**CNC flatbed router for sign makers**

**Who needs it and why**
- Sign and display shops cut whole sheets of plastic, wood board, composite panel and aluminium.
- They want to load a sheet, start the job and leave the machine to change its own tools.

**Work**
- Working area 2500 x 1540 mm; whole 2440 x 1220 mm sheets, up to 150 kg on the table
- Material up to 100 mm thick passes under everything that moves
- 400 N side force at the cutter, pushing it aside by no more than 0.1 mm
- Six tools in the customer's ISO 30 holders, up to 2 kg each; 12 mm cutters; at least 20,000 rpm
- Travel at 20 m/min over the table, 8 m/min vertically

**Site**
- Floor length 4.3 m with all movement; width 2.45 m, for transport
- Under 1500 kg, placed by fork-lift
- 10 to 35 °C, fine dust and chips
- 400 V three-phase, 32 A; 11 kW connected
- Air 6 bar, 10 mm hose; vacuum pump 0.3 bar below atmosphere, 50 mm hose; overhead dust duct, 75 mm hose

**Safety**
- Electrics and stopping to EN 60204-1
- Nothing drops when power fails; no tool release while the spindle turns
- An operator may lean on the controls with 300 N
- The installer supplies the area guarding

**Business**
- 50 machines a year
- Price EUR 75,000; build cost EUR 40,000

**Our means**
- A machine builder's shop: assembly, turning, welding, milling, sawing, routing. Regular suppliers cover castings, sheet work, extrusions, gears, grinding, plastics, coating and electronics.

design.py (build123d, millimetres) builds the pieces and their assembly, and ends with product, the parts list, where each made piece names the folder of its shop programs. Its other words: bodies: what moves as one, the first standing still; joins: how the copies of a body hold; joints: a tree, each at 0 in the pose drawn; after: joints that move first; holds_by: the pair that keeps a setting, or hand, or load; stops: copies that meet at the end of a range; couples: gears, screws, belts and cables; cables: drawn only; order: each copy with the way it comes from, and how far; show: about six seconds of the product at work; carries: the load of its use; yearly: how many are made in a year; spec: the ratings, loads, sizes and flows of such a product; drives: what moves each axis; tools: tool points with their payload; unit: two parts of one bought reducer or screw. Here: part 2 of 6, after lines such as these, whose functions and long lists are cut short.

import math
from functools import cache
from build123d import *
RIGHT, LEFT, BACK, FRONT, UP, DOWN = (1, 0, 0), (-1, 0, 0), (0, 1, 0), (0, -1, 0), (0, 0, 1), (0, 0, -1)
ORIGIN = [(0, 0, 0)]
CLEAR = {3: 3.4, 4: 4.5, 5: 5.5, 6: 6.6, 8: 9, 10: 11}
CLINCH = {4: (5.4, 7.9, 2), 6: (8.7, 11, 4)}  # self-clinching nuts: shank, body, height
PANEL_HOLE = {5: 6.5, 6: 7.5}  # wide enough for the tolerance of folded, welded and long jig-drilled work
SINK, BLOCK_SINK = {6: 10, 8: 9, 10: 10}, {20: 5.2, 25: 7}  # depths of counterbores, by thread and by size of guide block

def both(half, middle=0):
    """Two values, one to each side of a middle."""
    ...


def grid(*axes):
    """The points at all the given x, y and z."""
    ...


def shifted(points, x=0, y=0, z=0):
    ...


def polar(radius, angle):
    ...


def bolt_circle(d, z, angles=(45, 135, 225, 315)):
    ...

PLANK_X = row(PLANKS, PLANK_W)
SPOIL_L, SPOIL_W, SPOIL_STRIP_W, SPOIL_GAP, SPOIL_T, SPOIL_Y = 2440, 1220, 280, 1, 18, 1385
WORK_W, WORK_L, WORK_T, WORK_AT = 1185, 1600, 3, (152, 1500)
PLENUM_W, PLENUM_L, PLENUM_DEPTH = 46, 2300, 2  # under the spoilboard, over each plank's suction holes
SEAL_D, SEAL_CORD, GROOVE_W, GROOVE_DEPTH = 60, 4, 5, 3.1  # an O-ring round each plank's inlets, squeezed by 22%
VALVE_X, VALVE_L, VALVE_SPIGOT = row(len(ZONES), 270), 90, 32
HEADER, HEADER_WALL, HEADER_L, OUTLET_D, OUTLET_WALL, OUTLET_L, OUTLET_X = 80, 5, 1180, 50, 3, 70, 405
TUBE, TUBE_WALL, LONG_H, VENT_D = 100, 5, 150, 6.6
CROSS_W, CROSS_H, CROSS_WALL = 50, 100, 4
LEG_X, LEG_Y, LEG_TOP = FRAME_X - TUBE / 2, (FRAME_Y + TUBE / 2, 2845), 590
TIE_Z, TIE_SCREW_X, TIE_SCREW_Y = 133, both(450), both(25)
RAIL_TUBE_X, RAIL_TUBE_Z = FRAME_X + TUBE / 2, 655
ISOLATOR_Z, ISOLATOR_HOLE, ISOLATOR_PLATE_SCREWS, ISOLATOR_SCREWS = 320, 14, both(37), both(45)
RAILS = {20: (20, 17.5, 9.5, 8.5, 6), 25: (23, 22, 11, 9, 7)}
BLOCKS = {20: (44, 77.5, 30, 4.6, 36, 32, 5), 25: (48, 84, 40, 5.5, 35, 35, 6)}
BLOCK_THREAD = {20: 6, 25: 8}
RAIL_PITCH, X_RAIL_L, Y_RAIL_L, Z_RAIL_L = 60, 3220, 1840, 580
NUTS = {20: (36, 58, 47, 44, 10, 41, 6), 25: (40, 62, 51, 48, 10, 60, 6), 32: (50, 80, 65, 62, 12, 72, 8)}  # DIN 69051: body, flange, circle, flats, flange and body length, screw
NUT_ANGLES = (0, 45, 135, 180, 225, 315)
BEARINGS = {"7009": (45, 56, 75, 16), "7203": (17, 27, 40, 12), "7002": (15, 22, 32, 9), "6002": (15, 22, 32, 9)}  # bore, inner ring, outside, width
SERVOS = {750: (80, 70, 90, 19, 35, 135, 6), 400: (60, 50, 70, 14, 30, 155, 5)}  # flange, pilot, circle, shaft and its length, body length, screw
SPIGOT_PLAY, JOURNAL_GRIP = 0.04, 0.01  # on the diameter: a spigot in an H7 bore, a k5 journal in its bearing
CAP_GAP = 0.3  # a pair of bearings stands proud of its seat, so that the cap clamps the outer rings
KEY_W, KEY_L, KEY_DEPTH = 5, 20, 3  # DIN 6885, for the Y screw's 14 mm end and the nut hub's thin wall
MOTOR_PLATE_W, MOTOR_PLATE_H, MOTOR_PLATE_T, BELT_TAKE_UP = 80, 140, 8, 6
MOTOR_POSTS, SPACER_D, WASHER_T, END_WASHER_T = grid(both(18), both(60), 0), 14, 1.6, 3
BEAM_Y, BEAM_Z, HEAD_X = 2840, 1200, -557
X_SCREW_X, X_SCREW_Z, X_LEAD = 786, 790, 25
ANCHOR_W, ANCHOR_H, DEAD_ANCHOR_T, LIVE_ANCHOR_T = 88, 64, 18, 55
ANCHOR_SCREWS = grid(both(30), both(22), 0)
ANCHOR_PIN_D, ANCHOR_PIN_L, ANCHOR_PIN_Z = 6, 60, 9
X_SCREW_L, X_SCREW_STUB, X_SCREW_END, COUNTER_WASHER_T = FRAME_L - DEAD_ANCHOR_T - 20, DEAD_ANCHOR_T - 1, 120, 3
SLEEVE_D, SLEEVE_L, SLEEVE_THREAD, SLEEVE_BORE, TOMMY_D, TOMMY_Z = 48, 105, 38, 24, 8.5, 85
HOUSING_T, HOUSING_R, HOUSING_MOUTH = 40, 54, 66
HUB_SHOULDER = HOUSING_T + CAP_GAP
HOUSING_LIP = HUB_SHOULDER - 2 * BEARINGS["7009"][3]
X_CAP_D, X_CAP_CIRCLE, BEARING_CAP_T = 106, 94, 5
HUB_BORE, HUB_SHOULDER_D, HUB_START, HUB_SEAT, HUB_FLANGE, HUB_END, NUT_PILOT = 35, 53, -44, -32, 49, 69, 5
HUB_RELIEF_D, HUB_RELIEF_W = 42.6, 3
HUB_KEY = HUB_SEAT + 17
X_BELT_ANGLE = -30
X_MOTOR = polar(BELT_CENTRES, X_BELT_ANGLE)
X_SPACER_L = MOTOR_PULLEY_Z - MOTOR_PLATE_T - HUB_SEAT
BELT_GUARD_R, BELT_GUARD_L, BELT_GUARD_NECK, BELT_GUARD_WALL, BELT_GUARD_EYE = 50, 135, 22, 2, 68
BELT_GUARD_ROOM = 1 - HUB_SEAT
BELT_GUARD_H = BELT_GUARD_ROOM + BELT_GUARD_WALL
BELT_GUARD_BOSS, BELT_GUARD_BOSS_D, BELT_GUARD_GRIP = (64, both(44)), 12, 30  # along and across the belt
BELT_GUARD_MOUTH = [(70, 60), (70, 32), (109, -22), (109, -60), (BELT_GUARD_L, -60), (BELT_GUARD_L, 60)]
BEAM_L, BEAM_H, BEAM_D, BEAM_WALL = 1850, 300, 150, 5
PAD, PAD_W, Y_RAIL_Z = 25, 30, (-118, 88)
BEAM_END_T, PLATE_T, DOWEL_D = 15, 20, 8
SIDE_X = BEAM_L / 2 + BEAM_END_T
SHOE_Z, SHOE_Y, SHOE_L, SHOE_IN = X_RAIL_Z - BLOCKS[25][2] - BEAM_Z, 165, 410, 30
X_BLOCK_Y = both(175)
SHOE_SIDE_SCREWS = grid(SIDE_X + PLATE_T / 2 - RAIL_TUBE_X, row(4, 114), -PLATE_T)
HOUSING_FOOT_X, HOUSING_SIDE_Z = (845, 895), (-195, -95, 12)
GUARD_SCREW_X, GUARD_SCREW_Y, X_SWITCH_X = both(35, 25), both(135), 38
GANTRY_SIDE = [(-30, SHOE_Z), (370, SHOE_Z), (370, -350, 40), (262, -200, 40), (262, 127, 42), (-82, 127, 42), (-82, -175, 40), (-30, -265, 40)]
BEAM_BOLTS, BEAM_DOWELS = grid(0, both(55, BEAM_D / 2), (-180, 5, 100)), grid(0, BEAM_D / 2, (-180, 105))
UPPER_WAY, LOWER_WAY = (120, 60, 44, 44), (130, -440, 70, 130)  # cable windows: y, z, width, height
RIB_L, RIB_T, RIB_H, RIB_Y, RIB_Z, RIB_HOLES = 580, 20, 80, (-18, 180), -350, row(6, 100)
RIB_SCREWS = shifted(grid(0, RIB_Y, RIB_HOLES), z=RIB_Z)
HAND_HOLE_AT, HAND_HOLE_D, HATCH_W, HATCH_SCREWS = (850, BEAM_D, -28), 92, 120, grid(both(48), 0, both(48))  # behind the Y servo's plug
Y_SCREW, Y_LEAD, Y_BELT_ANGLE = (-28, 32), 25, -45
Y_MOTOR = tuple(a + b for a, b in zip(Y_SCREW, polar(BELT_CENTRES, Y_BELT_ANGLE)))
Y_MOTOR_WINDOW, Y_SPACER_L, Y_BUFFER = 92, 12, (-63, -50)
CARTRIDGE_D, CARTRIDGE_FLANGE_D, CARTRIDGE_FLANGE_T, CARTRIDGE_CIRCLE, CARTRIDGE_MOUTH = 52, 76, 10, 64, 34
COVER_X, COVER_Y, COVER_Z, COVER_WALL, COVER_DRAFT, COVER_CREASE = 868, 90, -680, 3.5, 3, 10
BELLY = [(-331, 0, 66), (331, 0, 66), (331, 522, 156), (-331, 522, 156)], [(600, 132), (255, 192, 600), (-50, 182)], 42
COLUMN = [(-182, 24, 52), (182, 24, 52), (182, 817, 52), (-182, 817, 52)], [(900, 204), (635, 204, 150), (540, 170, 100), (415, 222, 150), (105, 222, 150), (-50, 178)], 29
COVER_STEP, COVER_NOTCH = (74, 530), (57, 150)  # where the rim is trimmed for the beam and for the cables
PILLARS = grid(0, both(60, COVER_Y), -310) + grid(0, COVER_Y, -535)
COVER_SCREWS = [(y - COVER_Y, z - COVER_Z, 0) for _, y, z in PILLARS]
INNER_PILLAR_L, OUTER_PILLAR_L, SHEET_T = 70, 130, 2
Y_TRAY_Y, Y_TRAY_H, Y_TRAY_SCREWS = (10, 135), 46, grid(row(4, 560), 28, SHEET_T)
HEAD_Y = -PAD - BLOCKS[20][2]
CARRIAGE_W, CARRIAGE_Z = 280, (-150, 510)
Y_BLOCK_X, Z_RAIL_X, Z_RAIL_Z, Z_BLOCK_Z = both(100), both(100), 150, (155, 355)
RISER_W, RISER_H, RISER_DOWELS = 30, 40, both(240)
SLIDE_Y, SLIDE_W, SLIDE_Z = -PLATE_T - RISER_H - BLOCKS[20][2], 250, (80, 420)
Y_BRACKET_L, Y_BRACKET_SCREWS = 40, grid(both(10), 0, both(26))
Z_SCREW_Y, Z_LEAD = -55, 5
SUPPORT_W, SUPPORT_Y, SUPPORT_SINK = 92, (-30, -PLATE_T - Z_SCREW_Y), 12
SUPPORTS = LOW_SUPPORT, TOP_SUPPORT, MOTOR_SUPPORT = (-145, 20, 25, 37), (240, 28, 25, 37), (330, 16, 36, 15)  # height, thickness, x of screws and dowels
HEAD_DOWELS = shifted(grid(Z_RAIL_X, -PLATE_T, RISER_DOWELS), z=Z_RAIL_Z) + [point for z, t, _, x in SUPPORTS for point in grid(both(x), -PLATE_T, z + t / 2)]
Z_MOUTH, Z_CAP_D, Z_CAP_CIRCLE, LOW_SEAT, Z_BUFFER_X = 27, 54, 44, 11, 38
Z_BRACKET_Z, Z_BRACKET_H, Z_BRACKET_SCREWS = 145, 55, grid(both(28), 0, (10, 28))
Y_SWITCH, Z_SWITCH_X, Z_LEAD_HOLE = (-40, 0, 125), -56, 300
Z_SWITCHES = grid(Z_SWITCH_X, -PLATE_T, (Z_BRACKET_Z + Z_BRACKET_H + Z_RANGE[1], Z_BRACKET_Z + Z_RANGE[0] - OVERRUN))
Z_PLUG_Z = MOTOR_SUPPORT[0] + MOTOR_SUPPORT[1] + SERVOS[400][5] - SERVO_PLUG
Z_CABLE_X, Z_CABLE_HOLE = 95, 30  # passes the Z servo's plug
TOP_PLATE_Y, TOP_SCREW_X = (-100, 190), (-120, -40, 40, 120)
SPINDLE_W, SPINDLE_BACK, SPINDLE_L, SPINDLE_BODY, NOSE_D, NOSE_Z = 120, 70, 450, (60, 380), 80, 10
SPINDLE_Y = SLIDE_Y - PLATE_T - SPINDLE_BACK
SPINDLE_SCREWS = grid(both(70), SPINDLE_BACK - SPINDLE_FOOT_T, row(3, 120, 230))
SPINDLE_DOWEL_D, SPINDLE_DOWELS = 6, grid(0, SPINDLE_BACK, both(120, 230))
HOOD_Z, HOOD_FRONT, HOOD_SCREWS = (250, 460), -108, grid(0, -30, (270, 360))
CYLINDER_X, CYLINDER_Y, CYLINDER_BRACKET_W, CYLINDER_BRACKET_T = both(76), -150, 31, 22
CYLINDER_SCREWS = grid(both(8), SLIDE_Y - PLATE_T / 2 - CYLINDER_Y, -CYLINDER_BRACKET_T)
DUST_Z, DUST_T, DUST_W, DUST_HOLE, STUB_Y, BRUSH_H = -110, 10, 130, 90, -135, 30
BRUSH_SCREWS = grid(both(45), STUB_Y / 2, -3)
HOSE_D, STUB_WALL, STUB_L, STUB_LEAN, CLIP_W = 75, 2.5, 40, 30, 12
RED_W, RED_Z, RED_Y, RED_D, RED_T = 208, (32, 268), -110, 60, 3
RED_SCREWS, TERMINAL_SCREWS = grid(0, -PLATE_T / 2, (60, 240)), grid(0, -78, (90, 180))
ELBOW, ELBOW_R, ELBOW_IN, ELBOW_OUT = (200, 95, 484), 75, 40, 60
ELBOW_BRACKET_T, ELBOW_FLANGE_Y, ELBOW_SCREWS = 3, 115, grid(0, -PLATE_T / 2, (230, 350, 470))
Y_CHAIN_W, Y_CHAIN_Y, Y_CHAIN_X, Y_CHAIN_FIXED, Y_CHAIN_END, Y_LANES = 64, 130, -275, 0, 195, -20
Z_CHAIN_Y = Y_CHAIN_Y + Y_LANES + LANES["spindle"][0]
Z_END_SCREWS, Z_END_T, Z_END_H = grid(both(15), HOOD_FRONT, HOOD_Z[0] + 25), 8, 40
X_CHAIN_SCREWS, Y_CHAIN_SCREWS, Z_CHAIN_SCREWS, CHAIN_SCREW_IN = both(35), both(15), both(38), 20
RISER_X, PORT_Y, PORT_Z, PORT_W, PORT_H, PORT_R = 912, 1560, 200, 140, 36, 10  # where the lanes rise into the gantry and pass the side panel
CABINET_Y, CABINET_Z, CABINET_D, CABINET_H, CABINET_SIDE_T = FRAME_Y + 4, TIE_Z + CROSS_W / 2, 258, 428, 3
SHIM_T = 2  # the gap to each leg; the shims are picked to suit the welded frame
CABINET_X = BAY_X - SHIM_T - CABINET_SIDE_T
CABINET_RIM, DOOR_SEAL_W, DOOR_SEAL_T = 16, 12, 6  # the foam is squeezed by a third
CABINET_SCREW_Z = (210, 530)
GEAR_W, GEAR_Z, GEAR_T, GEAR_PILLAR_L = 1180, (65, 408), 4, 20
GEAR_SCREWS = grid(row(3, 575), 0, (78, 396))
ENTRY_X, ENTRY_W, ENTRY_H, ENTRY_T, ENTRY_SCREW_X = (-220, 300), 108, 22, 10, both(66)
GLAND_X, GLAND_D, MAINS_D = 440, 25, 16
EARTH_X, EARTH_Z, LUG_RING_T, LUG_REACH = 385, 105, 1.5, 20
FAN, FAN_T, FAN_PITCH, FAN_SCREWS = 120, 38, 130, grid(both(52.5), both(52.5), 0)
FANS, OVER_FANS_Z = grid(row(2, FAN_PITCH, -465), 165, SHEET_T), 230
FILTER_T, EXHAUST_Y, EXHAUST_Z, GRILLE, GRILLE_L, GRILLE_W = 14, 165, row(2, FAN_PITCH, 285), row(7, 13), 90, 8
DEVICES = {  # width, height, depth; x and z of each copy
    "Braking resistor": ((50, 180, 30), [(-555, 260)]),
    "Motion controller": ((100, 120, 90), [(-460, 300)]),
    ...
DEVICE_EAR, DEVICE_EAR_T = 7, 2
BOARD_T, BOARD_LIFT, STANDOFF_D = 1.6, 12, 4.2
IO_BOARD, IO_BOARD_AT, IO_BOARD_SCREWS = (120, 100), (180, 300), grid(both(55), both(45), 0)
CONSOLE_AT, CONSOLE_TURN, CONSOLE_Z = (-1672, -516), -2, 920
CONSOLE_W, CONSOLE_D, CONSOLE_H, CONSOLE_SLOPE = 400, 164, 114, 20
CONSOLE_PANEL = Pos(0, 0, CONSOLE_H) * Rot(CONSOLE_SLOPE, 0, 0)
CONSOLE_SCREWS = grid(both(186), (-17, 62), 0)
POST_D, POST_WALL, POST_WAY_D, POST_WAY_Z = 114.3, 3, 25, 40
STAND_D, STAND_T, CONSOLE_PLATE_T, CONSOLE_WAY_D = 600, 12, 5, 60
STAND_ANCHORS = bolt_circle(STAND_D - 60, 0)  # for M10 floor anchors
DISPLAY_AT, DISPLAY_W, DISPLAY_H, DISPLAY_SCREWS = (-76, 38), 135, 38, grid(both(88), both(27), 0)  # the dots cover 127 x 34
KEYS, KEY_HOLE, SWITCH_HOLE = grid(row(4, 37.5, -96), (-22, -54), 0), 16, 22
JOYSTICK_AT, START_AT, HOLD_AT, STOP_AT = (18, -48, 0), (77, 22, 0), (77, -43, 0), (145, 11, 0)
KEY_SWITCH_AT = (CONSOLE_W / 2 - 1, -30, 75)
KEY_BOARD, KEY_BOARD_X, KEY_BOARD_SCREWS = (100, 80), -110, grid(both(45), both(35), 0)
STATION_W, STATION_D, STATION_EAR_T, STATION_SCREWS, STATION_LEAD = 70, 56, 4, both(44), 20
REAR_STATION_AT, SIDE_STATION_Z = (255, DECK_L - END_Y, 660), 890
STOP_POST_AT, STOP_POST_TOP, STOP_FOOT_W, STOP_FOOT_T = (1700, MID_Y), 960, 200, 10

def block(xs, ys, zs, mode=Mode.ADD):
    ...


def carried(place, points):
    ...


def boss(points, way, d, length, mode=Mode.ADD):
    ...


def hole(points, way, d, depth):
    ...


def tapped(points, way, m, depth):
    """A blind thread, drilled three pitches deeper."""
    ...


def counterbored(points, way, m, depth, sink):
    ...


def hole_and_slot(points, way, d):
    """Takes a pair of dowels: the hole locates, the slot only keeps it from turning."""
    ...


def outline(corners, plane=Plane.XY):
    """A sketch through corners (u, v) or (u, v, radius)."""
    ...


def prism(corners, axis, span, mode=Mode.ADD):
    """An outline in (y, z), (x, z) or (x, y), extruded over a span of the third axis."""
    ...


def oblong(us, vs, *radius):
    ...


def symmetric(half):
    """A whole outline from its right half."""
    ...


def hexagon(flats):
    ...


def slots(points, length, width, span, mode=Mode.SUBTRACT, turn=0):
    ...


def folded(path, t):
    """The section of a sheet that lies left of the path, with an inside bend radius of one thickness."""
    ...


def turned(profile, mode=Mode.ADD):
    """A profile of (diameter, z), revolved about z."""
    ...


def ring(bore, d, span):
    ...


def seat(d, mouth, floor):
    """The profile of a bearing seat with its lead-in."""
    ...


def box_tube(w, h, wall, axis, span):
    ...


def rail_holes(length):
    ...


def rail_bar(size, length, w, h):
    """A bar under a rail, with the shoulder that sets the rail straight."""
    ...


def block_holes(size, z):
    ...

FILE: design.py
def make_vacuum_header():
    with BuildPart() as piece:
        box_tube(HEADER, HEADER, HEADER_WALL, "x", both(HEADER_L / 2))
        hole(grid(VALVE_X, 0, HEADER / 2), DOWN, VALVE_SPIGOT + 0.2, HEADER_WALL)
        hole(grid(OUTLET_X, 0, -HEADER / 2), UP, OUTLET_D + 0.2, HEADER_WALL)
    return piece.part


def make_header_cap():
    with BuildPart() as piece:
        prism(oblong(both(HEADER / 2), both(HEADER / 2), 2 * HEADER_WALL), "z", (0, HEADER_WALL))
    return piece.part


def make_vacuum_outlet():
    """Takes the pump's 50 mm hose."""
    with BuildPart() as piece:
        ring(OUTLET_D - 2 * OUTLET_WALL, OUTLET_D, (0, OUTLET_L))
    return piece.part


# ---- X drive

def make_dead_anchor():
    """A cross pin takes the torque of the turning nut; the screw is drilled through the anchor once it is tight."""
    with BuildPart() as piece:
        prism(oblong(both(ANCHOR_W / 2), both(ANCHOR_H / 2), 4), "z", (0, DEAD_ANCHOR_T))
        hole(ORIGIN, UP, 20, DEAD_ANCHOR_T)
        hole(ANCHOR_SCREWS, UP, 8, DEAD_ANCHOR_T)
        hole(grid(0, -ANCHOR_H / 2, ANCHOR_PIN_Z), BACK, ANCHOR_PIN_D, ANCHOR_H)
    return piece.part


def make_tension_anchor():
    with BuildPart() as piece:
        prism(oblong(both(ANCHOR_W / 2), both(ANCHOR_H / 2), 4), "z", (0, LIVE_ANCHOR_T))
        hole(ORIGIN, UP, 20.5, LIVE_ANCHOR_T)
        counterbored(shifted(ANCHOR_SCREWS, z=LIVE_ANCHOR_T), DOWN, 8, LIVE_ANCHOR_T, SINK[8])
    return piece.part


def make_tension_sleeve():
    """Stretches the still screw with 3 kN; turned with a tommy bar. The counter nut then locks it, so that this end holds both ways like the other."""
    with BuildPart() as piece:
        turned([(20, 0), (SLEEVE_D - 2, 0), (SLEEVE_D, 1), (SLEEVE_D, SLEEVE_L - 2), (SLEEVE_D - 4, SLEEVE_L), (SLEEVE_BORE, SLEEVE_L), (SLEEVE_BORE, SLEEVE_THREAD), (20, SLEEVE_THREAD)])
        hole(grid(0, -SLEEVE_D / 2, TOMMY_Z), BACK, TOMMY_D, SLEEVE_D)
    return piece.part


def along_x_belt(corners):
    return [point[:2] for point in carried(Rot(0, 0, X_BELT_ANGLE), [(*corner, 0) for corner in corners])]


BELT_GUARD_SCREWS = [(x, y, 0) for x, y in along_x_belt([(BELT_GUARD_BOSS[0], across) for across in BELT_GUARD_BOSS[1]])]


def nut_housing(side):
    """Reaches over the rail tube to the screw, and braces the gantry side on its shoe. Its z runs toward the front."""
    with BuildPart() as piece:
        out, low, r = SIDE_X - X_SCREW_X, BEAM_Z + SHOE_Z - X_SCREW_Z, HOUSING_R
        prism([(out, low), (out, 30), (55, 30, 15), (25, r, 40), (-r, r, 50), (-r, -80, 4), (39, -80, 10), (39, low)], "z", (-HOUSING_T, 0))
        hole(ORIGIN, DOWN, HOUSING_MOUTH, HOUSING_T)
        turned(seat(BEARINGS["7009"][2], -HOUSING_T, -HOUSING_LIP), Mode.SUBTRACT)
        tapped(bolt_circle(X_CAP_CIRCLE, -HOUSING_T), UP, 5, 13)
        tapped(shifted(MOTOR_POSTS, *X_MOTOR), DOWN, 6, 17)
        tapped(BELT_GUARD_SCREWS, DOWN, 4, 12)
        tapped(grid(out, HOUSING_SIDE_Z, -HOUSING_T / 2), LEFT, 10, 19)
        tapped(shifted(grid(HOUSING_FOOT_X, low, -HOUSING_T / 2), -X_SCREW_X), BACK, 8, 17)
        if side < 0:
            mirror(about=Plane.YZ, mode=Mode.REPLACE)
    return piece.part


def make_right_nut_housing():
    return nut_housing(1)


def make_left_nut_housing():
    return nut_housing(-1)


def round_belt(wall, mode):
    r, neck, height = BELT_GUARD_R + wall, BELT_GUARD_NECK + wall, BELT_GUARD_ROOM + wall
    boss(ORIGIN, UP, 2 * r, height, mode)
    prism(along_x_belt([polar(r, -76), (BELT_GUARD_L, -neck), (BELT_GUARD_L, neck), polar(r, 76)]), "z", (0, height), mode)


def belt_guard(side):
    """Covers the nut pulley, and the belt as far as the inner cover."""
    with BuildPart() as piece:
        round_belt(BELT_GUARD_WALL, Mode.ADD)
        prism(along_x_belt(BELT_GUARD_MOUTH), "z", (0, BELT_GUARD_H), Mode.SUBTRACT)
        along, across = BELT_GUARD_BOSS
        slots(along_x_belt([(along, 0)]), 2 * across[1] + BELT_GUARD_BOSS_D, BELT_GUARD_BOSS_D, (0, BELT_GUARD_H), Mode.ADD, 90 + X_BELT_ANGLE)
        round_belt(0, Mode.SUBTRACT)
        hole(BELT_GUARD_SCREWS, UP, 4.8, BELT_GUARD_H)
        hole(shifted(BELT_GUARD_SCREWS, z=BELT_GUARD_GRIP), UP, 8, BELT_GUARD_H)
        hole(ORIGIN, UP, BELT_GUARD_EYE, BELT_GUARD_H)
        if side < 0:
            mirror(about=Plane.YZ, mode=Mode.REPLACE)
    return piece.part


def make_right_belt_guard():
    return belt_guard(1)


def make_left_belt_guard():
    return belt_guard(-1)


def keyseat(d, z):
    with BuildSketch(Plane.YZ.offset(d / 2 - KEY_DEPTH)) as shape:
        with Locations((0, z)):
            SlotOverall(KEY_L, KEY_W, rotation=90)
    extrude(shape.sketch, KEY_DEPTH, mode=Mode.SUBTRACT)


def make_nut_hub():
    """Turns the ball nut round the still screw: M45 x 1.5 for the locknut, one seat for pulley and bearings, a flange for the nut."""
    with BuildPart() as piece:
        d, (pilot, flange, circle) = BEARINGS["7009"][0], NUTS[32][:3]
        turned([(HUB_BORE, HUB_START), (d - 2, HUB_START), (d, HUB_START + 1), (d, HUB_SEAT), (HUB_RELIEF_D, HUB_SEAT), (HUB_RELIEF_D, HUB_SEAT + HUB_RELIEF_W),
                (d + JOURNAL_GRIP, HUB_SEAT + HUB_RELIEF_W), (d + JOURNAL_GRIP, HUB_SHOULDER), (HUB_SHOULDER_D, HUB_SHOULDER), (HUB_SHOULDER_D, HUB_FLANGE),
                (flange, HUB_FLANGE), (flange, HUB_END), (HUB_BORE, HUB_END)])
        turned(seat(pilot, HUB_END, HUB_END - NUT_PILOT - 1), Mode.SUBTRACT)
        hole(bolt_circle(circle, HUB_END, NUT_ANGLES), DOWN, 8, HUB_END - HUB_FLANGE)
        keyseat(d, HUB_KEY)
    return piece.part


def bearing_cap(mouth, d, circle, m):
    with BuildPart() as piece:
        ring(mouth, d, (0, BEARING_CAP_T))
        hole(bolt_circle(circle, 0), UP, CLEAR[m], BEARING_CAP_T)
    return piece.part


def make_x_bearing_cap():
    return bearing_cap(HOUSING_MOUTH, X_CAP_D, X_CAP_CIRCLE, 5)


def make_y_bearing_cap():
    return bearing_cap(CARTRIDGE_MOUTH, CARTRIDGE_FLANGE_D, CARTRIDGE_CIRCLE, 5)


def make_z_bearing_cap():
    return bearing_cap(Z_MOUTH, Z_CAP_D, Z_CAP_CIRCLE, 4)


def make_motor_plate():
    """Takes an 80 mm servo flange; its slots tension the belt."""
    with BuildPart() as piece:
        prism(oblong(both(MOTOR_PLATE_W / 2), both(MOTOR_PLATE_H / 2), 8), "z", (0, MOTOR_PLATE_T))
        turned(seat(SERVOS[750][1], 0, MOTOR_PLATE_T), Mode.SUBTRACT)
        hole(bolt_circle(SERVOS[750][2], 0), UP, 6, MOTOR_PLATE_T)
        slots(MOTOR_POSTS, CLEAR[6] + BELT_TAKE_UP, CLEAR[6], (0, MOTOR_PLATE_T))
    return piece.part


def spacer(length):
    with BuildPart() as piece:
        ring(CLEAR[6], SPACER_D, (0, length))
    return piece.part


def make_x_motor_spacer():
    return spacer(X_SPACER_L)


def make_y_motor_spacer():
    return spacer(Y_SPACER_L)


# ---- Gantry

def make_gantry_shoe():
    """Hangs under two X blocks and carries a gantry side; one piece serves left and right."""
    with BuildPart() as piece:
        prism(oblong((-SHOE_IN, SIDE_X + PLATE_T - RAIL_TUBE_X), both(SHOE_L / 2), 5), "z", (-PLATE_T, 0))
        prism(oblong(both(18, RISER_X - RAIL_TUBE_X - 4), both(68), 10), "z", (-PLATE_T, 0), Mode.SUBTRACT)
        counterbored([point for y in X_BLOCK_Y for point in shifted(block_holes(25, -PLATE_T), y=y)], UP, 6, PLATE_T, BLOCK_SINK[25])
        counterbored(SHOE_SIDE_SCREWS + shifted(grid(HOUSING_FOOT_X, both(SHOE_Y - HOUSING_T / 2), -PLATE_T), -RAIL_TUBE_X), UP, 8, PLATE_T, SINK[8])
        hole(grid(GUARD_SCREW_X, GUARD_SCREW_Y, 0), DOWN, 6, PLATE_T)
        hole(grid(X_SWITCH_X, 0, 0), DOWN, 12, PLATE_T)
    return piece.part


def window(y, z, w, h, t, turn=0):
    with BuildSketch(Plane.YZ) as shape:
        with Locations((y, z)):
            RectangleRounded(w, h, 12, rotation=turn)
    extrude(shape.sketch, t, mode=Mode.SUBTRACT)


Y_MOTOR_PLACE = Plane((0, *Y_MOTOR), x_dir=(0, *polar(1, Y_BELT_ANGLE)), z_dir=RIGHT).location


def gantry_side(side):
    with BuildPart() as piece:
        prism(GANTRY_SIDE, "x", (0, PLATE_T))
        window(*UPPER_WAY, PLATE_T)
        window(*LOWER_WAY, PLATE_T)
        housing_bolts = shifted(grid(0, HOUSING_T / 2, HOUSING_SIDE_Z), z=X_SCREW_Z - BEAM_Z)
        counterbored(shifted(BEAM_BOLTS + housing_bolts, PLATE_T), LEFT, 10, PLATE_T, SINK[10])
        hole(BEAM_DOWELS, RIGHT, DOWEL_D, PLATE_T)
        hole(grid(0, *Y_SCREW), RIGHT, CARTRIDGE_D, PLATE_T)
        hole([(0, y + Y_SCREW[0], z + Y_SCREW[1]) for y, z, _ in bolt_circle(CARTRIDGE_CIRCLE, 0)], RIGHT, 5, PLATE_T)
        hole(grid(0, *Y_BUFFER), RIGHT, 6, PLATE_T)
        hole(PILLARS, RIGHT, CLEAR[6], PLATE_T)
        hole(RIB_SCREWS, RIGHT, 8, PLATE_T)
        tapped([(PLATE_T / 2, SHOE_Y + y, SHOE_Z) for _, y, _ in SHOE_SIDE_SCREWS], UP, 8, 17)
        if side > 0:
            window(*Y_MOTOR, Y_MOTOR_WINDOW, Y_MOTOR_WINDOW, PLATE_T, Y_BELT_ANGLE)
            hole(carried(Y_MOTOR_PLACE, MOTOR_POSTS), RIGHT, 6, PLATE_T)
        else:
            mirror(about=Plane.YZ, mode=Mode.REPLACE)
    return piece.part


def make_right_gantry_side():
    return gantry_side(1)


def make_left_gantry_side():
    return gantry_side(-1)


def make_gantry_rib():
    """Two of them make a channel of each gantry side, against sway across the table."""
    with BuildPart() as piece:
        block(both(RIB_L / 2), both(RIB_T / 2), (0, RIB_H))
        counterbored(grid(RIB_HOLES, 0, RIB_H), DOWN, 8, RIB_H, SINK[8])
    return piece.part


def make_beam():
    with BuildPart() as piece:
        box_tube(BEAM_D, BEAM_H, BEAM_WALL, "x", both(BEAM_L / 2))
        chain_screws = shifted(grid(Y_CHAIN_FIXED - CHAIN_SCREW_IN, Y_CHAIN_SCREWS, SHEET_T), y=HEAD_Y + Y_CHAIN_Y)
        hole(shifted(Y_TRAY_SCREWS, 0, -BEAM_D / 2, BEAM_H / 2 - SHEET_T), DOWN, 5, BEAM_WALL)
        hole(shifted(chain_screws, 0, -BEAM_D / 2, BEAM_H / 2 - SHEET_T), DOWN, 4, BEAM_WALL)
        hole(shifted([HAND_HOLE_AT], y=-BEAM_D / 2), FRONT, HAND_HOLE_D, BEAM_WALL)
        hole(shifted(shifted(HATCH_SCREWS, *HAND_HOLE_AT), y=-BEAM_D / 2), FRONT, 5, BEAM_WALL)
    return piece.part


def make_beam_hatch():
    with BuildPart() as piece:
        prism(oblong(both(HATCH_W / 2), both(HATCH_W / 2), 10), "y", (0, SHEET_T))
        hole(HATCH_SCREWS, BACK, PANEL_HOLE[5], SHEET_T)
    return piece.part


def make_beam_pad():
    with BuildPart() as piece:
        rail_bar(20, Y_RAIL_L, PAD_W, PAD)
        tapped(grid(rail_holes(Y_RAIL_L), 0, 0), DOWN, 5, 9)
    return piece.part


def beam_end(t):
    """Serves either end. Its outer face is milled on the welded beam, square to the rail seats and to the gantry's width."""
    with BuildPart() as piece:
        prism(oblong((-8, BEAM_D + 8), (-200, BEAM_H / 2 + 8), 8), "x", (0, t))
        for y in (UPPER_WAY[0], BEAM_D - UPPER_WAY[0]):
            window(y, *UPPER_WAY[1:], t)
        window(*Y_MOTOR, Y_MOTOR_WINDOW, Y_MOTOR_WINDOW, t, Y_BELT_ANGLE)
        hole(BEAM_BOLTS, RIGHT, 10, t)
        hole(BEAM_DOWELS, RIGHT, DOWEL_D, t)
    return piece.part


def make_beam_end():
    return beam_end(BEAM_END_T)


def make_y_chain_tray():
    with BuildPart() as piece:
        prism(folded([(Y_TRAY_Y[0], Y_TRAY_H), (Y_TRAY_Y[0], 0), (Y_TRAY_Y[1], 0)], SHEET_T), "x", both(BEAM_L / 2 - 8))
        hole(Y_TRAY_SCREWS, DOWN, PANEL_HOLE[5], SHEET_T)
        hole(shifted(grid(Y_CHAIN_FIXED - CHAIN_SCREW_IN, Y_CHAIN_SCREWS, 0), y=HEAD_Y + Y_CHAIN_Y), UP, 5.5, SHEET_T)
    return piece.part


def make_y_cartridge():
    with BuildPart() as piece:
        d, top = CARTRIDGE_D - SPIGOT_PLAY, CARTRIDGE_FLANGE_T
        turned([(CARTRIDGE_MOUTH, -PLATE_T), (d - 2, -PLATE_T), (d, 1 - PLATE_T), (d, 0), (CARTRIDGE_FLANGE_D, 0), (CARTRIDGE_FLANGE_D, top), (CARTRIDGE_MOUTH, top)])
        turned(seat(BEARINGS["7203"][2], top, top + CAP_GAP - 2 * BEARINGS["7203"][3]), Mode.SUBTRACT)
        hole(bolt_circle(CARTRIDGE_CIRCLE, 0), UP, CLEAR[5], top)
    return piece.part


def cover_lobe(plan, crown, edge, grow, start):
    """A drafted plan under a curved crown, with its edge rounded; grow moves every face outward."""
    with BuildPart() as lobe:
        spread = grow - start * math.tan(math.radians(COVER_DRAFT))
        extrude(offset(outline(plan, Plane.XY.offset(start)), spread, mode=Mode.PRIVATE), 250, dir=UP, taper=COVER_DRAFT)
        side = outline([(crown[-1][0], -50), (crown[0][0], -50), *crown], Plane.YZ)
        extrude(offset(side, grow, mode=Mode.PRIVATE) if grow else side, 400, both=True, mode=Mode.INTERSECT)
        walls = [rim for face in lobe.faces() if abs(face.normal_at().Z) < 0.5 for rim in face.edges()]
        fillet([rim for face in lobe.faces() if face.normal_at().Z > 0.5 for rim in face.edges() if rim in walls], edge + grow)
    return lobe.part


def cover_form(grow, start):
    with BuildPart() as form:
        add(cover_lobe(*BELLY, grow, start))
        add(cover_lobe(*COLUMN, grow, start))
        fillet(form.edges(Select.NEW), COVER_CREASE - grow)
    return form.part


def make_gantry_cover():
    """Vacuum formed, the same on both ends of the gantry. Its z points outward and its y up."""
    with BuildPart() as piece:
        add(cover_form(COVER_WALL, 0))
        add(cover_form(0, -10), mode=Mode.SUBTRACT)
        block(both(250), (COVER_STEP[1], 900), (0, COVER_STEP[0]), Mode.SUBTRACT)
        block(both(COVER_NOTCH[1]), both(20), (0, COVER_NOTCH[0]), Mode.SUBTRACT)
        hole(COVER_SCREWS, UP, PANEL_HOLE[6], 250)
    return piece.part


def inner_cover(side):
    """Closes the gantry cover toward the deck, notched for the nut housing, the belt guard, the switch lead and the cables."""
    with BuildPart() as piece:
        half, low, top = BELLY[0][1][0] - 3, SHOE_Z - COVER_Z + 2, BELLY[0][2][1] - 3
        prism(symmetric([(half, low, 30), (half, top - 2 * SHEET_T, 152)]), "x", (0, SHEET_T))
        prism(folded([(54, top), (0, top), (0, top - 20)], SHEET_T), "y", both(170))
        screw = X_SCREW_Z - BEAM_Z - COVER_Z
        block((0, SHEET_T), (-3 - COVER_Y, HOUSING_T + 4 - COVER_Y), (low, screw + 36), Mode.SUBTRACT)
        block((0, SHEET_T), (-BELT_GUARD_H - 2 - COVER_Y, -COVER_Y), (screw - 83, screw + 13), Mode.SUBTRACT)
        block((0, SHEET_T), both(10, SHOE_Y - COVER_Y), (low, low + 45), Mode.SUBTRACT)
        hole(shifted(PILLARS, 0, -COVER_Y, -COVER_Z), RIGHT, PANEL_HOLE[6], SHEET_T)
        if side > 0:
            block(both(14, RISER_X - COVER_X), (SHOE_Y - COVER_Y - 5, SHOE_Y - COVER_Y + 55), both(5, top), Mode.SUBTRACT)
        else:
            mirror(about=Plane.YZ, mode=Mode.REPLACE)
    return piece.part


def make_right_inner_cover():
    return inner_cover(1)


def make_left_inner_cover():
    return inner_cover(-1)


def make_block_guard():
    """Carries the cover's line on under the rail tube; drilled for either side."""
    with BuildPart() as piece:
        half = BELLY[0][1][0] - 11
        prism(folded(symmetric([(-half, 58), (-half, 0)]), SHEET_T), "x", (-SHOE_IN, COVER_X - RAIL_TUBE_X - 2))
        block((-SHOE_IN, 24), both(half), (35, 58), Mode.SUBTRACT)
        holes = shifted(grid(GUARD_SCREW_X, GUARD_SCREW_Y, 0), y=SHOE_Y - COVER_Y)
        hole(holes + [(x, -y, z) for x, y, z in holes], UP, 7, SHEET_T)
    return piece.part


# ---- Head

def make_carriage_plate():
    with BuildPart() as piece:
        front, half = -PLATE_T, CARRIAGE_W / 2
        block(both(half), (front, 0), CARRIAGE_Z)
        counterbored([(x + a, front, z + b) for x in Y_BLOCK_X for z in Y_RAIL_Z for a, b, _ in block_holes(20, 0)], BACK, 5, PLATE_T, BLOCK_SINK[20])
        counterbored(shifted(Y_BRACKET_SCREWS, 0, front, Y_SCREW[1]), BACK, 6, PLATE_T, SINK[6])
        hole(shifted(grid(Z_RAIL_X, front, rail_holes(Z_RAIL_L)), z=Z_RAIL_Z), BACK, 5, PLATE_T)
        hole([point for z, t, x, _ in SUPPORTS for point in grid(both(x), front, z + t / 2)], BACK, 6, PLATE_T)
        hole(HEAD_DOWELS, BACK, DOWEL_D, PLATE_T)
        hole([(x, front, z) for x, _, z in (Y_SWITCH, *Z_SWITCHES)], BACK, 12, PLATE_T)
        hole(grid(Z_SWITCH_X, front, Z_LEAD_HOLE), BACK, 20, PLATE_T)
        hole(grid(Z_CABLE_X, front, Z_PLUG_Z), BACK, Z_CABLE_HOLE, PLATE_T)
        tapped(grid(TOP_SCREW_X, front / 2, CARRIAGE_Z[1]), DOWN, 8, 17)
        tapped(shifted(RED_SCREWS, -half), RIGHT, 5, 12)
        tapped(shifted(ELBOW_SCREWS, half), LEFT, 5, 12)
    return piece.part


def make_y_nut_bracket():
    """Its z lies along the screw and its x points up."""
    with BuildPart() as piece:
        face = Y_SCREW[0] - HEAD_Y
        prism(oblong(both(33), (-25, face), 3), "z", both(Y_BRACKET_L / 2))
        turned(seat(NUTS[25][0], Y_BRACKET_L / 2, -Y_BRACKET_L / 2), Mode.SUBTRACT)
        tapped(bolt_circle(NUTS[25][2], Y_BRACKET_L / 2, NUT_ANGLES), DOWN, 6, 12)
        tapped([(z, face, x) for x, _, z in Y_BRACKET_SCREWS], FRONT, 6, 12)
    return piece.part


def make_z_riser():
    with BuildPart() as piece:
        rail_bar(20, Z_RAIL_L, RISER_W, RISER_H)
        hole(grid(rail_holes(Z_RAIL_L), 0, 0), DOWN, CLEAR[5], RISER_H)
        hole_and_slot(grid(RISER_DOWELS, 0, -RISER_H), UP, DOWEL_D)
    return piece.part


def support(size):
    _, t, x, dowel = size
    prism(oblong(both(SUPPORT_W / 2), SUPPORT_Y, 2), "z", (0, t))
    counterbored(grid(both(x), SUPPORT_Y[0], t / 2), BACK, 6, SUPPORT_Y[1] - SUPPORT_Y[0], SUPPORT_SINK)
    hole_and_slot(grid(both(dowel), SUPPORT_Y[1], t / 2), FRONT, DOWEL_D)
    return t


def make_z_lower_support():
    with BuildPart() as piece:
        t = support(LOW_SUPPORT)
        hole(ORIGIN, UP, Z_MOUTH, t)
        turned(seat(BEARINGS["6002"][2], t, t - LOW_SEAT), Mode.SUBTRACT)
        hole(grid(Z_BUFFER_X, 0, 0), UP, 6, t)
    return piece.part


def make_z_upper_support():
    with BuildPart() as piece:
        t = support(TOP_SUPPORT)
        hole(ORIGIN, UP, Z_MOUTH, t)
        turned(seat(BEARINGS["7002"][2], t, t + CAP_GAP - 2 * BEARINGS["7002"][3]), Mode.SUBTRACT)
        tapped(bolt_circle(Z_CAP_CIRCLE, t), DOWN, 4, 9)
        tapped(grid(Z_BUFFER_X, 0, 0), UP, 6, 12)
    return piece.part


def make_z_motor_bracket():
    with BuildPart() as piece:
        t = support(MOTOR_SUPPORT)
        turned(seat(SERVOS[400][1], t, 0), Mode.SUBTRACT)
        tapped(bolt_circle(SERVOS[400][2], t), DOWN, 5, 10)
    return piece.part


def make_z_nut_bracket():
    """Meets the buffers on its right; the ear on its left trips the switches at both ends of the stroke."""
    with BuildPart() as piece:
        face = SLIDE_Y - Z_SCREW_Y
        prism([(-66, face, 2), (46, face, 2), (46, 28, 4), (-35, 28, 4), (-35, -5, 11), (-66, -5, 2)], "z", (0, Z_BRACKET_H))
        turned(seat(NUTS[20][0], Z_BRACKET_H, 0), Mode.SUBTRACT)
        tapped(bolt_circle(NUTS[20][2], Z_BRACKET_H, NUT_ANGLES), DOWN, 6, 12)
        tapped(shifted(Z_BRACKET_SCREWS, y=face), BACK, 6, 12)
    return piece.part


def make_z_plate():
    with BuildPart() as piece:
        front = -PLATE_T
        block(both(SLIDE_W / 2), (front, 0), SLIDE_Z)
        counterbored([(x + b, front, z + a) for x in Z_RAIL_X for z in Z_BLOCK_Z for a, b, _ in block_holes(20, 0)], BACK, 5, PLATE_T, BLOCK_SINK[20])
        counterbored(shifted(Z_BRACKET_SCREWS, 0, front, Z_BRACKET_Z), BACK, 6, PLATE_T, SINK[6])
        hole([(x, front, z + NOSE_Z) for x, _, z in SPINDLE_SCREWS], BACK, 8, PLATE_T)
        hole([(x, front, z + NOSE_Z) for x, _, z in SPINDLE_DOWELS], BACK, SPINDLE_DOWEL_D, PLATE_T)
        tapped([(x + a, front / 2, SLIDE_Z[0]) for x in CYLINDER_X for a, _, _ in CYLINDER_SCREWS], UP, 5, 12)
    return piece.part


def make_top_plate():
    """Bridges the beam and carries the ends of the Y and Z chains."""
    with BuildPart() as piece:
        prism(oblong(both(CARRIAGE_W / 2), TOP_PLATE_Y, 10), "z", (0, PLATE_T))
        prism(oblong(both(100), (20, 85), 12), "z", (0, PLATE_T), Mode.SUBTRACT)
        prism(oblong(both(22), both(12, Z_CHAIN_Y), 10), "z", (0, PLATE_T), Mode.SUBTRACT)
        counterbored(grid(TOP_SCREW_X, -PLATE_T / 2, PLATE_T), DOWN, 8, PLATE_T, SINK[8])
        hole(grid(Z_CHAIN_SCREWS, Z_CHAIN_Y, 0) + shifted(grid(Y_CHAIN_X + Y_CHAIN_END - CHAIN_SCREW_IN, Y_CHAIN_SCREWS, 0), y=Y_CHAIN_Y), UP, 6, PLATE_T)
    return piece.part


def make_cylinder_bracket():
    with BuildPart() as piece:
        half = CYLINDER_BRACKET_W / 2
        prism(symmetric([(half, -20, 12), (half, SLIDE_Y - CYLINDER_Y, 3)]), "z", (-CYLINDER_BRACKET_T, 0))
        hole(ORIGIN, DOWN, 22, CYLINDER_BRACKET_T)  # M22 x 1.5, the nose of an ISO 6432 cylinder
        hole(CYLINDER_SCREWS, UP, CLEAR[5], CYLINDER_BRACKET_T)
    return piece.part


def make_dust_foot():
    """Narrow enough to pass between the holders in the rack, and inside the gantry covers at both ends of Y."""
    with BuildPart() as piece:
        half, ear, y = DUST_W / 2, CYLINDER_X[1] + 11, CYLINDER_Y - SPINDLE_Y
        prism(symmetric([(half, STUB_Y - 60, 50), (half, y - 13, 10), (ear, y - 13, 10), (ear, y + 32, 20)]), "z", (0, DUST_T))
        hole(ORIGIN, UP, DUST_HOLE, DUST_T)
        hole(grid(0, STUB_Y, 0), UP, HOSE_D - 2 * STUB_WALL, DUST_T)
        hole(grid(CYLINDER_X, y, 0), UP, 10, DUST_T)  # M10 x 1.25, the rod of an ISO 6432 cylinder
        hole(BRUSH_SCREWS, UP, 4, 2 * DUST_T)
    return piece.part


def make_hose_stub():
    with BuildPart() as piece:
        ring(HOSE_D - 2 * STUB_WALL, HOSE_D, (-STUB_L, STUB_L))
        split(bisect_by=Plane.XY.rotated((-STUB_LEAN, 0, 0)))
    return piece.part


def make_spindle_hood():
    """Covers the spindle's top and carries the Z chain's moving end."""
    with BuildPart() as piece:
        half = SPINDLE_W / 2 + SHEET_T
        prism(folded(symmetric([(-half, -10), (-half, HOOD_FRONT)]), SHEET_T), "z", HOOD_Z)
        hole(shifted(HOOD_SCREWS, -half), RIGHT, PANEL_HOLE[5], 2 * half)
        hole(Z_END_SCREWS, BACK, PANEL_HOLE[5], SHEET_T)
    return piece.part


def make_valve_cover():
    """The red plate: folded back on four sides round the air valves."""
    with BuildPart() as piece:
        prism(folded([(-RED_W, RED_Y + RED_D), (-RED_W, RED_Y), (0, RED_Y), (0, 0)], RED_T), "z", (RED_Z[0] + 7, RED_Z[1] - 7))
        prism(folded([(RED_Y + 25, RED_Z[1]), (RED_Y, RED_Z[1]), (RED_Y, RED_Z[0]), (RED_Y + 25, RED_Z[0])], RED_T), "x", (7 - RED_W, -7))
        hole(RED_SCREWS + TERMINAL_SCREWS, LEFT, CLEAR[5], RED_T)
    return piece.part


def make_elbow_bracket():
    with BuildPart() as piece:
        x, z, t = ELBOW[0] - CARRIAGE_W / 2, ELBOW[2], ELBOW_BRACKET_T
        prism(folded([(x + 50, ELBOW_FLANGE_Y + t), (0, ELBOW_FLANGE_Y + t), (0, -PLATE_T)], t), "z", (205, z + 50))
        prism([(45, 205), (x + 50, 205), (x + 50, z - 40), (60, z - 90)], "y", both(2 * t, ELBOW_FLANGE_Y), Mode.SUBTRACT)
        block((0, t), (-PLATE_T, ELBOW_FLANGE_Y - 30), (CARRIAGE_Z[1] - 10, z + 50), Mode.SUBTRACT)
        hole(grid(x, ELBOW_FLANGE_Y, z), BACK, HOSE_D + 0.4, t)
        hole(ELBOW_SCREWS, RIGHT, CLEAR[5], t)
    return piece.part


# ---- Cabinet

def make_cabinet_shell():
    with BuildPart() as piece:
        prism(folded([(0, CABINET_RIM), (0, 0), (CABINET_D, 0), (CABINET_D, CABINET_H), (0, CABINET_H), (0, CABINET_H - CABINET_RIM)], SHEET_T), "x", both(CABINET_X))
        hole(shifted(grid(TIE_SCREW_X, TIE_SCREW_Y, 0) + grid(EARTH_X, 0, 0), y=LEG_Y[0] - CABINET_Y), UP, PANEL_HOLE[5], SHEET_T)
        for fan in FANS:
            slots(shifted(grid(0, GRILLE, 0), *fan), GRILLE_L, GRILLE_W, (0, SHEET_T))
            hole(shifted(FAN_SCREWS, *fan), DOWN, CLEAR[4], SHEET_T)
        hole(shifted(GEAR_SCREWS, y=CABINET_D), FRONT, CLINCH[6][0], SHEET_T)
        hole(grid(GLAND_X, CABINET_D, PORT_Z - CABINET_Z), FRONT, GLAND_D + 0.4, SHEET_T)  # M25 gland
        for x in ENTRY_X:
            prism(oblong(both(ENTRY_W / 2 + 2, x), both(ENTRY_H / 2 + 2, PORT_Z - CABINET_Z), 4), "y", (CABINET_D - SHEET_T, CABINET_D), Mode.SUBTRACT)
            hole(shifted(grid(ENTRY_SCREW_X, CABINET_D, PORT_Z - CABINET_Z), x), FRONT, CLINCH[4][0], SHEET_T)
    return piece.part


def leg_holes(t, isolator):
    y = LEG_Y[0] - CABINET_Y
    hole(shifted(grid(0, y, CABINET_SCREW_Z), z=-CABINET_Z), RIGHT, 7.5, t)
    if isolator:
        hole(grid(0, y, ISOLATOR_Z - CABINET_Z), RIGHT, ISOLATOR_HOLE, t)
        hole(shifted(grid(0, y, ISOLATOR_SCREWS), z=ISOLATOR_Z - CABINET_Z), RIGHT, 6.5, t)


def cabinet_side(right):
    with BuildPart() as piece:
        prism(oblong((0, CABINET_D), (0, CABINET_H), 2 * SHEET_T), "x", (0, CABINET_SIDE_T))
        leg_holes(CABINET_SIDE_T, right)
        if right:
            for middle in EXHAUST_Z:
                for z in GRILLE:
                    prism(oblong(both(GRILLE_L / 2, EXHAUST_Y), both(GRILLE_W / 2, middle + z), 3), "x", (0, CABINET_SIDE_T), Mode.SUBTRACT)
                hole([(0, EXHAUST_Y + y, middle + z) for y, z, _ in FAN_SCREWS], RIGHT, 4, CABINET_SIDE_T)
    return piece.part


def make_cabinet_side():
    return cabinet_side(False)


def make_vented_cabinet_side():
    return cabinet_side(True)

def make_cabinet_shim():
    with BuildPart() as piece:
        low, high = (z - CABINET_Z for z in CABINET_SCREW_Z)
        prism(oblong(both(TUBE / 2 - 2 * TUBE_WALL, LEG_Y[0] - CABINET_Y), (low - 20, high + 20), 5), "x", (0, SHIM_T))
        leg_holes(SHIM_T, True)
    return piece.part


DEVICE_SCREWS = [point for (_, h, _), places in DEVICES.values() for x, z in places for point in grid(x, 0, both(h / 2 + DEVICE_EAR, z))]
IO_BOARD_PLACE = Plane((IO_BOARD_AT[0], GEAR_T, IO_BOARD_AT[1]), x_dir=RIGHT, z_dir=FRONT).location


def make_gear_plate():
    with BuildPart() as piece:
        prism(oblong(both(GEAR_W / 2), GEAR_Z, 5), "y", (0, GEAR_T))
        hole(GEAR_SCREWS, BACK, PANEL_HOLE[6], GEAR_T)
        hole(DEVICE_SCREWS, BACK, 4, GEAR_T)
        hole(grid(EARTH_X, 0, EARTH_Z), BACK, 5, GEAR_T)
        hole(carried(IO_BOARD_PLACE, IO_BOARD_SCREWS), FRONT, STANDOFF_D, GEAR_T)
    return piece.part


def board(size, screws):
    with BuildPart() as piece:
        block(both(size[0] / 2), both(size[1] / 2), (0, BOARD_T))
        hole(screws, UP, 3.2, BOARD_T)
    return piece.part


def make_io_board():
    return board(IO_BOARD, IO_BOARD_SCREWS)


def make_key_board():
    return board(KEY_BOARD, KEY_BOARD_SCREWS)


# ---- Console

def make_console_stand():
    with BuildPart() as piece:
        boss(ORIGIN, UP, STAND_D, STAND_T)
        hole(STAND_ANCHORS, UP, 12, STAND_T)
    return piece.part


def make_console_post():
    with BuildPart() as piece:
        ring(POST_D - 2 * POST_WALL, POST_D, (STAND_T, CONSOLE_Z - CONSOLE_PLATE_T))
        hole(grid(0, 0, POST_WAY_Z), BACK, POST_WAY_D, POST_D)
    return piece.part


def make_console_plate():
    """Carries a hand that leans on the console's end."""
    with BuildPart() as piece:
        prism(oblong(both(CONSOLE_W / 2 - 25), both(CONSOLE_D / 2 - 12), 10), "z", (-CONSOLE_PLATE_T, 0))
        hole(ORIGIN, DOWN, CONSOLE_WAY_D, CONSOLE_PLATE_T)
    return piece.part


def make_console_tray():
    t, half, deep = SHEET_T, CONSOLE_W / 2 - 1, CONSOLE_D / 2 - SHEET_T - 0.5
    with BuildPart() as lips:
        prism(folded([(half, -12), (half, -t), (half - 22, -t)], t), "y", both(72))
        mirror(about=Plane.YZ)
        hole(CONSOLE_SCREWS, DOWN, CLINCH[4][0], 2 * t)
    with BuildPart() as piece:
        prism(folded(symmetric([(-half, 2 * CONSOLE_H), (-half, 0)]), t), "y", both(deep))
        split(bisect_by=Plane(CONSOLE_PANEL).offset(-3 * t), keep=Keep.BOTTOM)
        add(CONSOLE_PANEL * lips.part)
        hole(ORIGIN, UP, CONSOLE_WAY_D, t)
        hole(shifted(KEY_BOARD_SCREWS, KEY_BOARD_X), UP, STANDOFF_D, t)
        hole([KEY_SWITCH_AT], LEFT, KEY_HOLE + 0.3, t)
    return piece.part


def make_console_cover():
    with BuildPart() as openings:
        prism(oblong(both(DISPLAY_W / 2, DISPLAY_AT[0]), both(DISPLAY_H / 2, DISPLAY_AT[1]), 1), "z", (-SHEET_T, 0))
        boss(shifted(DISPLAY_SCREWS, *DISPLAY_AT), DOWN, STANDOFF_D, SHEET_T)
        boss(KEYS, DOWN, KEY_HOLE + 0.3, SHEET_T)
        boss([JOYSTICK_AT, START_AT, HOLD_AT, STOP_AT], DOWN, SWITCH_HOLE + 0.3, SHEET_T)  # IEC 60947-5-1, 22 mm
        boss(CONSOLE_SCREWS, DOWN, 5.5, SHEET_T)
    with BuildPart() as piece:
        half = CONSOLE_D / 2
        rise = half * math.tan(math.radians(CONSOLE_SLOPE))
        prism(folded([(half, 0), (half, CONSOLE_H + rise), (-half, CONSOLE_H - rise), (-half, 0)], SHEET_T), "x", both(CONSOLE_W / 2))
        add(CONSOLE_PANEL * openings.part, mode=Mode.SUBTRACT)
    return piece.part


def make_stop_foot():
    with BuildPart() as piece:
        prism(oblong(both(STOP_FOOT_W / 2), both(STOP_FOOT_W / 2), 10), "z", (0, STOP_FOOT_T))
        hole(grid(both(75), both(75), 0), UP, 12, STOP_FOOT_T)  # for M10 floor anchors
    return piece.part


def make_stop_post():
    """Of the cross members' tube; carries a stop station on its front."""
    with BuildPart() as piece:
        box_tube(CROSS_H, CROSS_W, CROSS_WALL, "z", (STOP_FOOT_T, STOP_POST_TOP))
        hole(shifted(grid(0, -CROSS_W / 2, STATION_SCREWS), z=SIDE_STATION_Z), BACK, 4, CROSS_WALL)
    return piece.part


# ---- Spoilboard and work

def spoilboard(w, middle):
    """Shallow channels spread the suction, which then draws through the porous board."""
    with BuildPart() as piece:
        block(both(w / 2), both(SPOIL_L / 2), (0, SPOIL_T))
        slots([(x - middle, 0) for x in PLANK_X if abs(x - middle) < w / 2], PLENUM_L, PLENUM_W, (0, PLENUM_DEPTH), turn=90)
    return piece.part


def make_spoilboard():
    return spoilboard(SPOIL_W, SPOIL_STRIP_W / 2)


def make_spoilboard_strip():
    return spoilboard(SPOIL_STRIP_W - SPOIL_GAP, -SPOIL_W / 2)


def make_sign_blank():
    with BuildPart() as piece:
        block(both(WORK_W / 2), both(WORK_L / 2), (0, WORK_T))
    return piece.part


# ---- Bought parts

@cache
def make_screw(name):
    """ISO 4762 cap screws, ISO 7380 button heads and ISO 4017 hexagon bolts."""
    standard, size = name.split(" M")
    m, length = map(int, size.split("x"))
    with BuildPart() as piece:
        boss(ORIGIN, DOWN, m, length)
        if standard == "ISO4017":
            prism(hexagon(1.5 * m), "z", (0, 0.625 * m))
        elif standard == "ISO7380":
            head, key = {4: (7.6, 2.5), 5: (9.5, 3), 6: (10.5, 4), 8: (14, 5)}[m]
            turned([(0, 0), (head, 0), (head, 0.1 * m), (0.8 * head, 0.35 * m), (0.5 * head, 0.55 * m), (0, 0.55 * m)])
            prism(hexagon(key), "z", (0.2 * m, m), Mode.SUBTRACT)
        else:
            head, key = {3: (5.5, 2.5), 4: (7, 3), 5: (8.5, 4), 6: (10, 5), 8: (13, 6), 10: (16, 8)}[m]
            boss(ORIGIN, UP, head, m)
            prism(hexagon(key), "z", (0.45 * m, m), Mode.SUBTRACT)
    return piece.part


def make_nut(m, flats, height):
    with BuildPart() as piece:
        prism(hexagon(flats), "z", (0, height))
        hole(ORIGIN, UP, m, height)
    return piece.part


def make_ring(bore, d, height):
    with BuildPart() as piece:
        ring(bore, d, (0, height))
    return piece.part


def make_clinch_nut(m):
    with BuildPart() as piece:
        shank, body, height = CLINCH[m]
        turned([(m, -0.9), (shank, -0.9), (shank, 0), (body, 0), (body, height), (m, height)])
    return piece.part


def make_earth_stud():
    with BuildPart() as piece:
        turned([(0, 0), (5, 0), (5, 11.4), (3.8, 12), (0, 12)])
    return piece.part


def make_manifold_seal():
    with BuildPart() as piece:
        Torus((SEAL_D + SEAL_CORD) / 2, SEAL_CORD / 2)
    return piece.part


def make_dowel(d, length):
    with BuildPart() as piece:
        turned([(0, 0), (0.8 * d, 0), (d, 0.1 * d), (d, length - 0.1 * d), (0.8 * d, length), (0, length)])
    return piece.part


def make_pillar(length, stud=0):
    """A hexagon spacer, M6 at both ends."""
    with BuildPart() as piece:
        prism(hexagon(10), "z", (0, length))
        hole(grid(0, 0, length), DOWN, 6, 14)
        if stud:
            boss(ORIGIN, DOWN, 6, stud)
        else:
            hole(ORIGIN, UP, 6, 14)
    return piece.part


def make_key():
    with BuildPart() as piece:
        slots(ORIGIN, KEY_L, KEY_W, (0, KEY_W), Mode.ADD)
    return piece.part


def make_locknut(m, face, d, height):
    """Its face is relieved to bear on the inner ring only."""
    with BuildPart() as piece:
        turned([(m, 0), (face, 0), (d, 1), (d, height), (m, height)])
        with PolarLocations(d / 2, 4):
            Box(3.6, d / 8, 2 * height, mode=Mode.SUBTRACT)
    return piece.part


def rail_section(size, play=0):
    w, h = RAILS[size][:2]
    half = w / 2 + play
    return symmetric([(half, 0), (half, 0.25 * h), (half - 3, 0.4 * h), (half - 3, 0.55 * h), (half, 0.7 * h), (half, h - 2), (half - 2, h + play)])


def make_rail(size, length):
    with BuildPart() as piece:
        _, h, sink_d, sink, d = RAILS[size]
        prism(rail_section(size), "x", both(length / 2))
        hole(grid(rail_holes(length), 0, h), DOWN, d, h)
        hole(grid(rail_holes(length), 0, h), DOWN, sink_d, sink)
    return piece.part


def make_block(size):
    with BuildPart() as piece:
        w, length, h, gap, _, _, m = BLOCKS[size]
        block(both(length / 2 - 13), both(w / 2), (gap, h))
        block(both(length / 2), both(w / 2 - 0.5), (gap, h - 1))
        prism(rail_section(size, 0.04), "x", both(length / 2), Mode.SUBTRACT)
        hole(block_holes(size, h), DOWN, m, BLOCK_THREAD[size])
    return piece.part


def make_ball_nut(size):
    """The flange stands on z = 0. The X nut's body points away from its hub, the others' into their brackets."""
    with BuildPart() as piece:
        d, flange, circle, flats, t, length, m = NUTS[size]
        boss(ORIGIN, UP, flange, t)
        block(both(flange), both(flats / 2), (0, t), Mode.INTERSECT)
        start, end = (-NUT_PILOT, t + length) if size == 32 else (-length, t)
        boss(grid(0, 0, start), UP, d - SPIGOT_PLAY, end - start)
        hole(grid(0, 0, start), UP, size + 0.1, end - start)
        hole(bolt_circle(circle, 0, NUT_ANGLES), UP, CLEAR[m], t)
    return piece.part


def make_x_ball_screw():
    with BuildPart() as piece:
        boss(ORIGIN, UP, 32, X_SCREW_L)  # the ball track is left plain
        boss(grid(0, 0, -X_SCREW_STUB), UP, 20, X_SCREW_STUB + X_SCREW_L + X_SCREW_END)
        hole(grid(0, -ANCHOR_H / 2, ANCHOR_PIN_Z - DEAD_ANCHOR_T), BACK, ANCHOR_PIN_D, ANCHOR_H)
    return piece.part
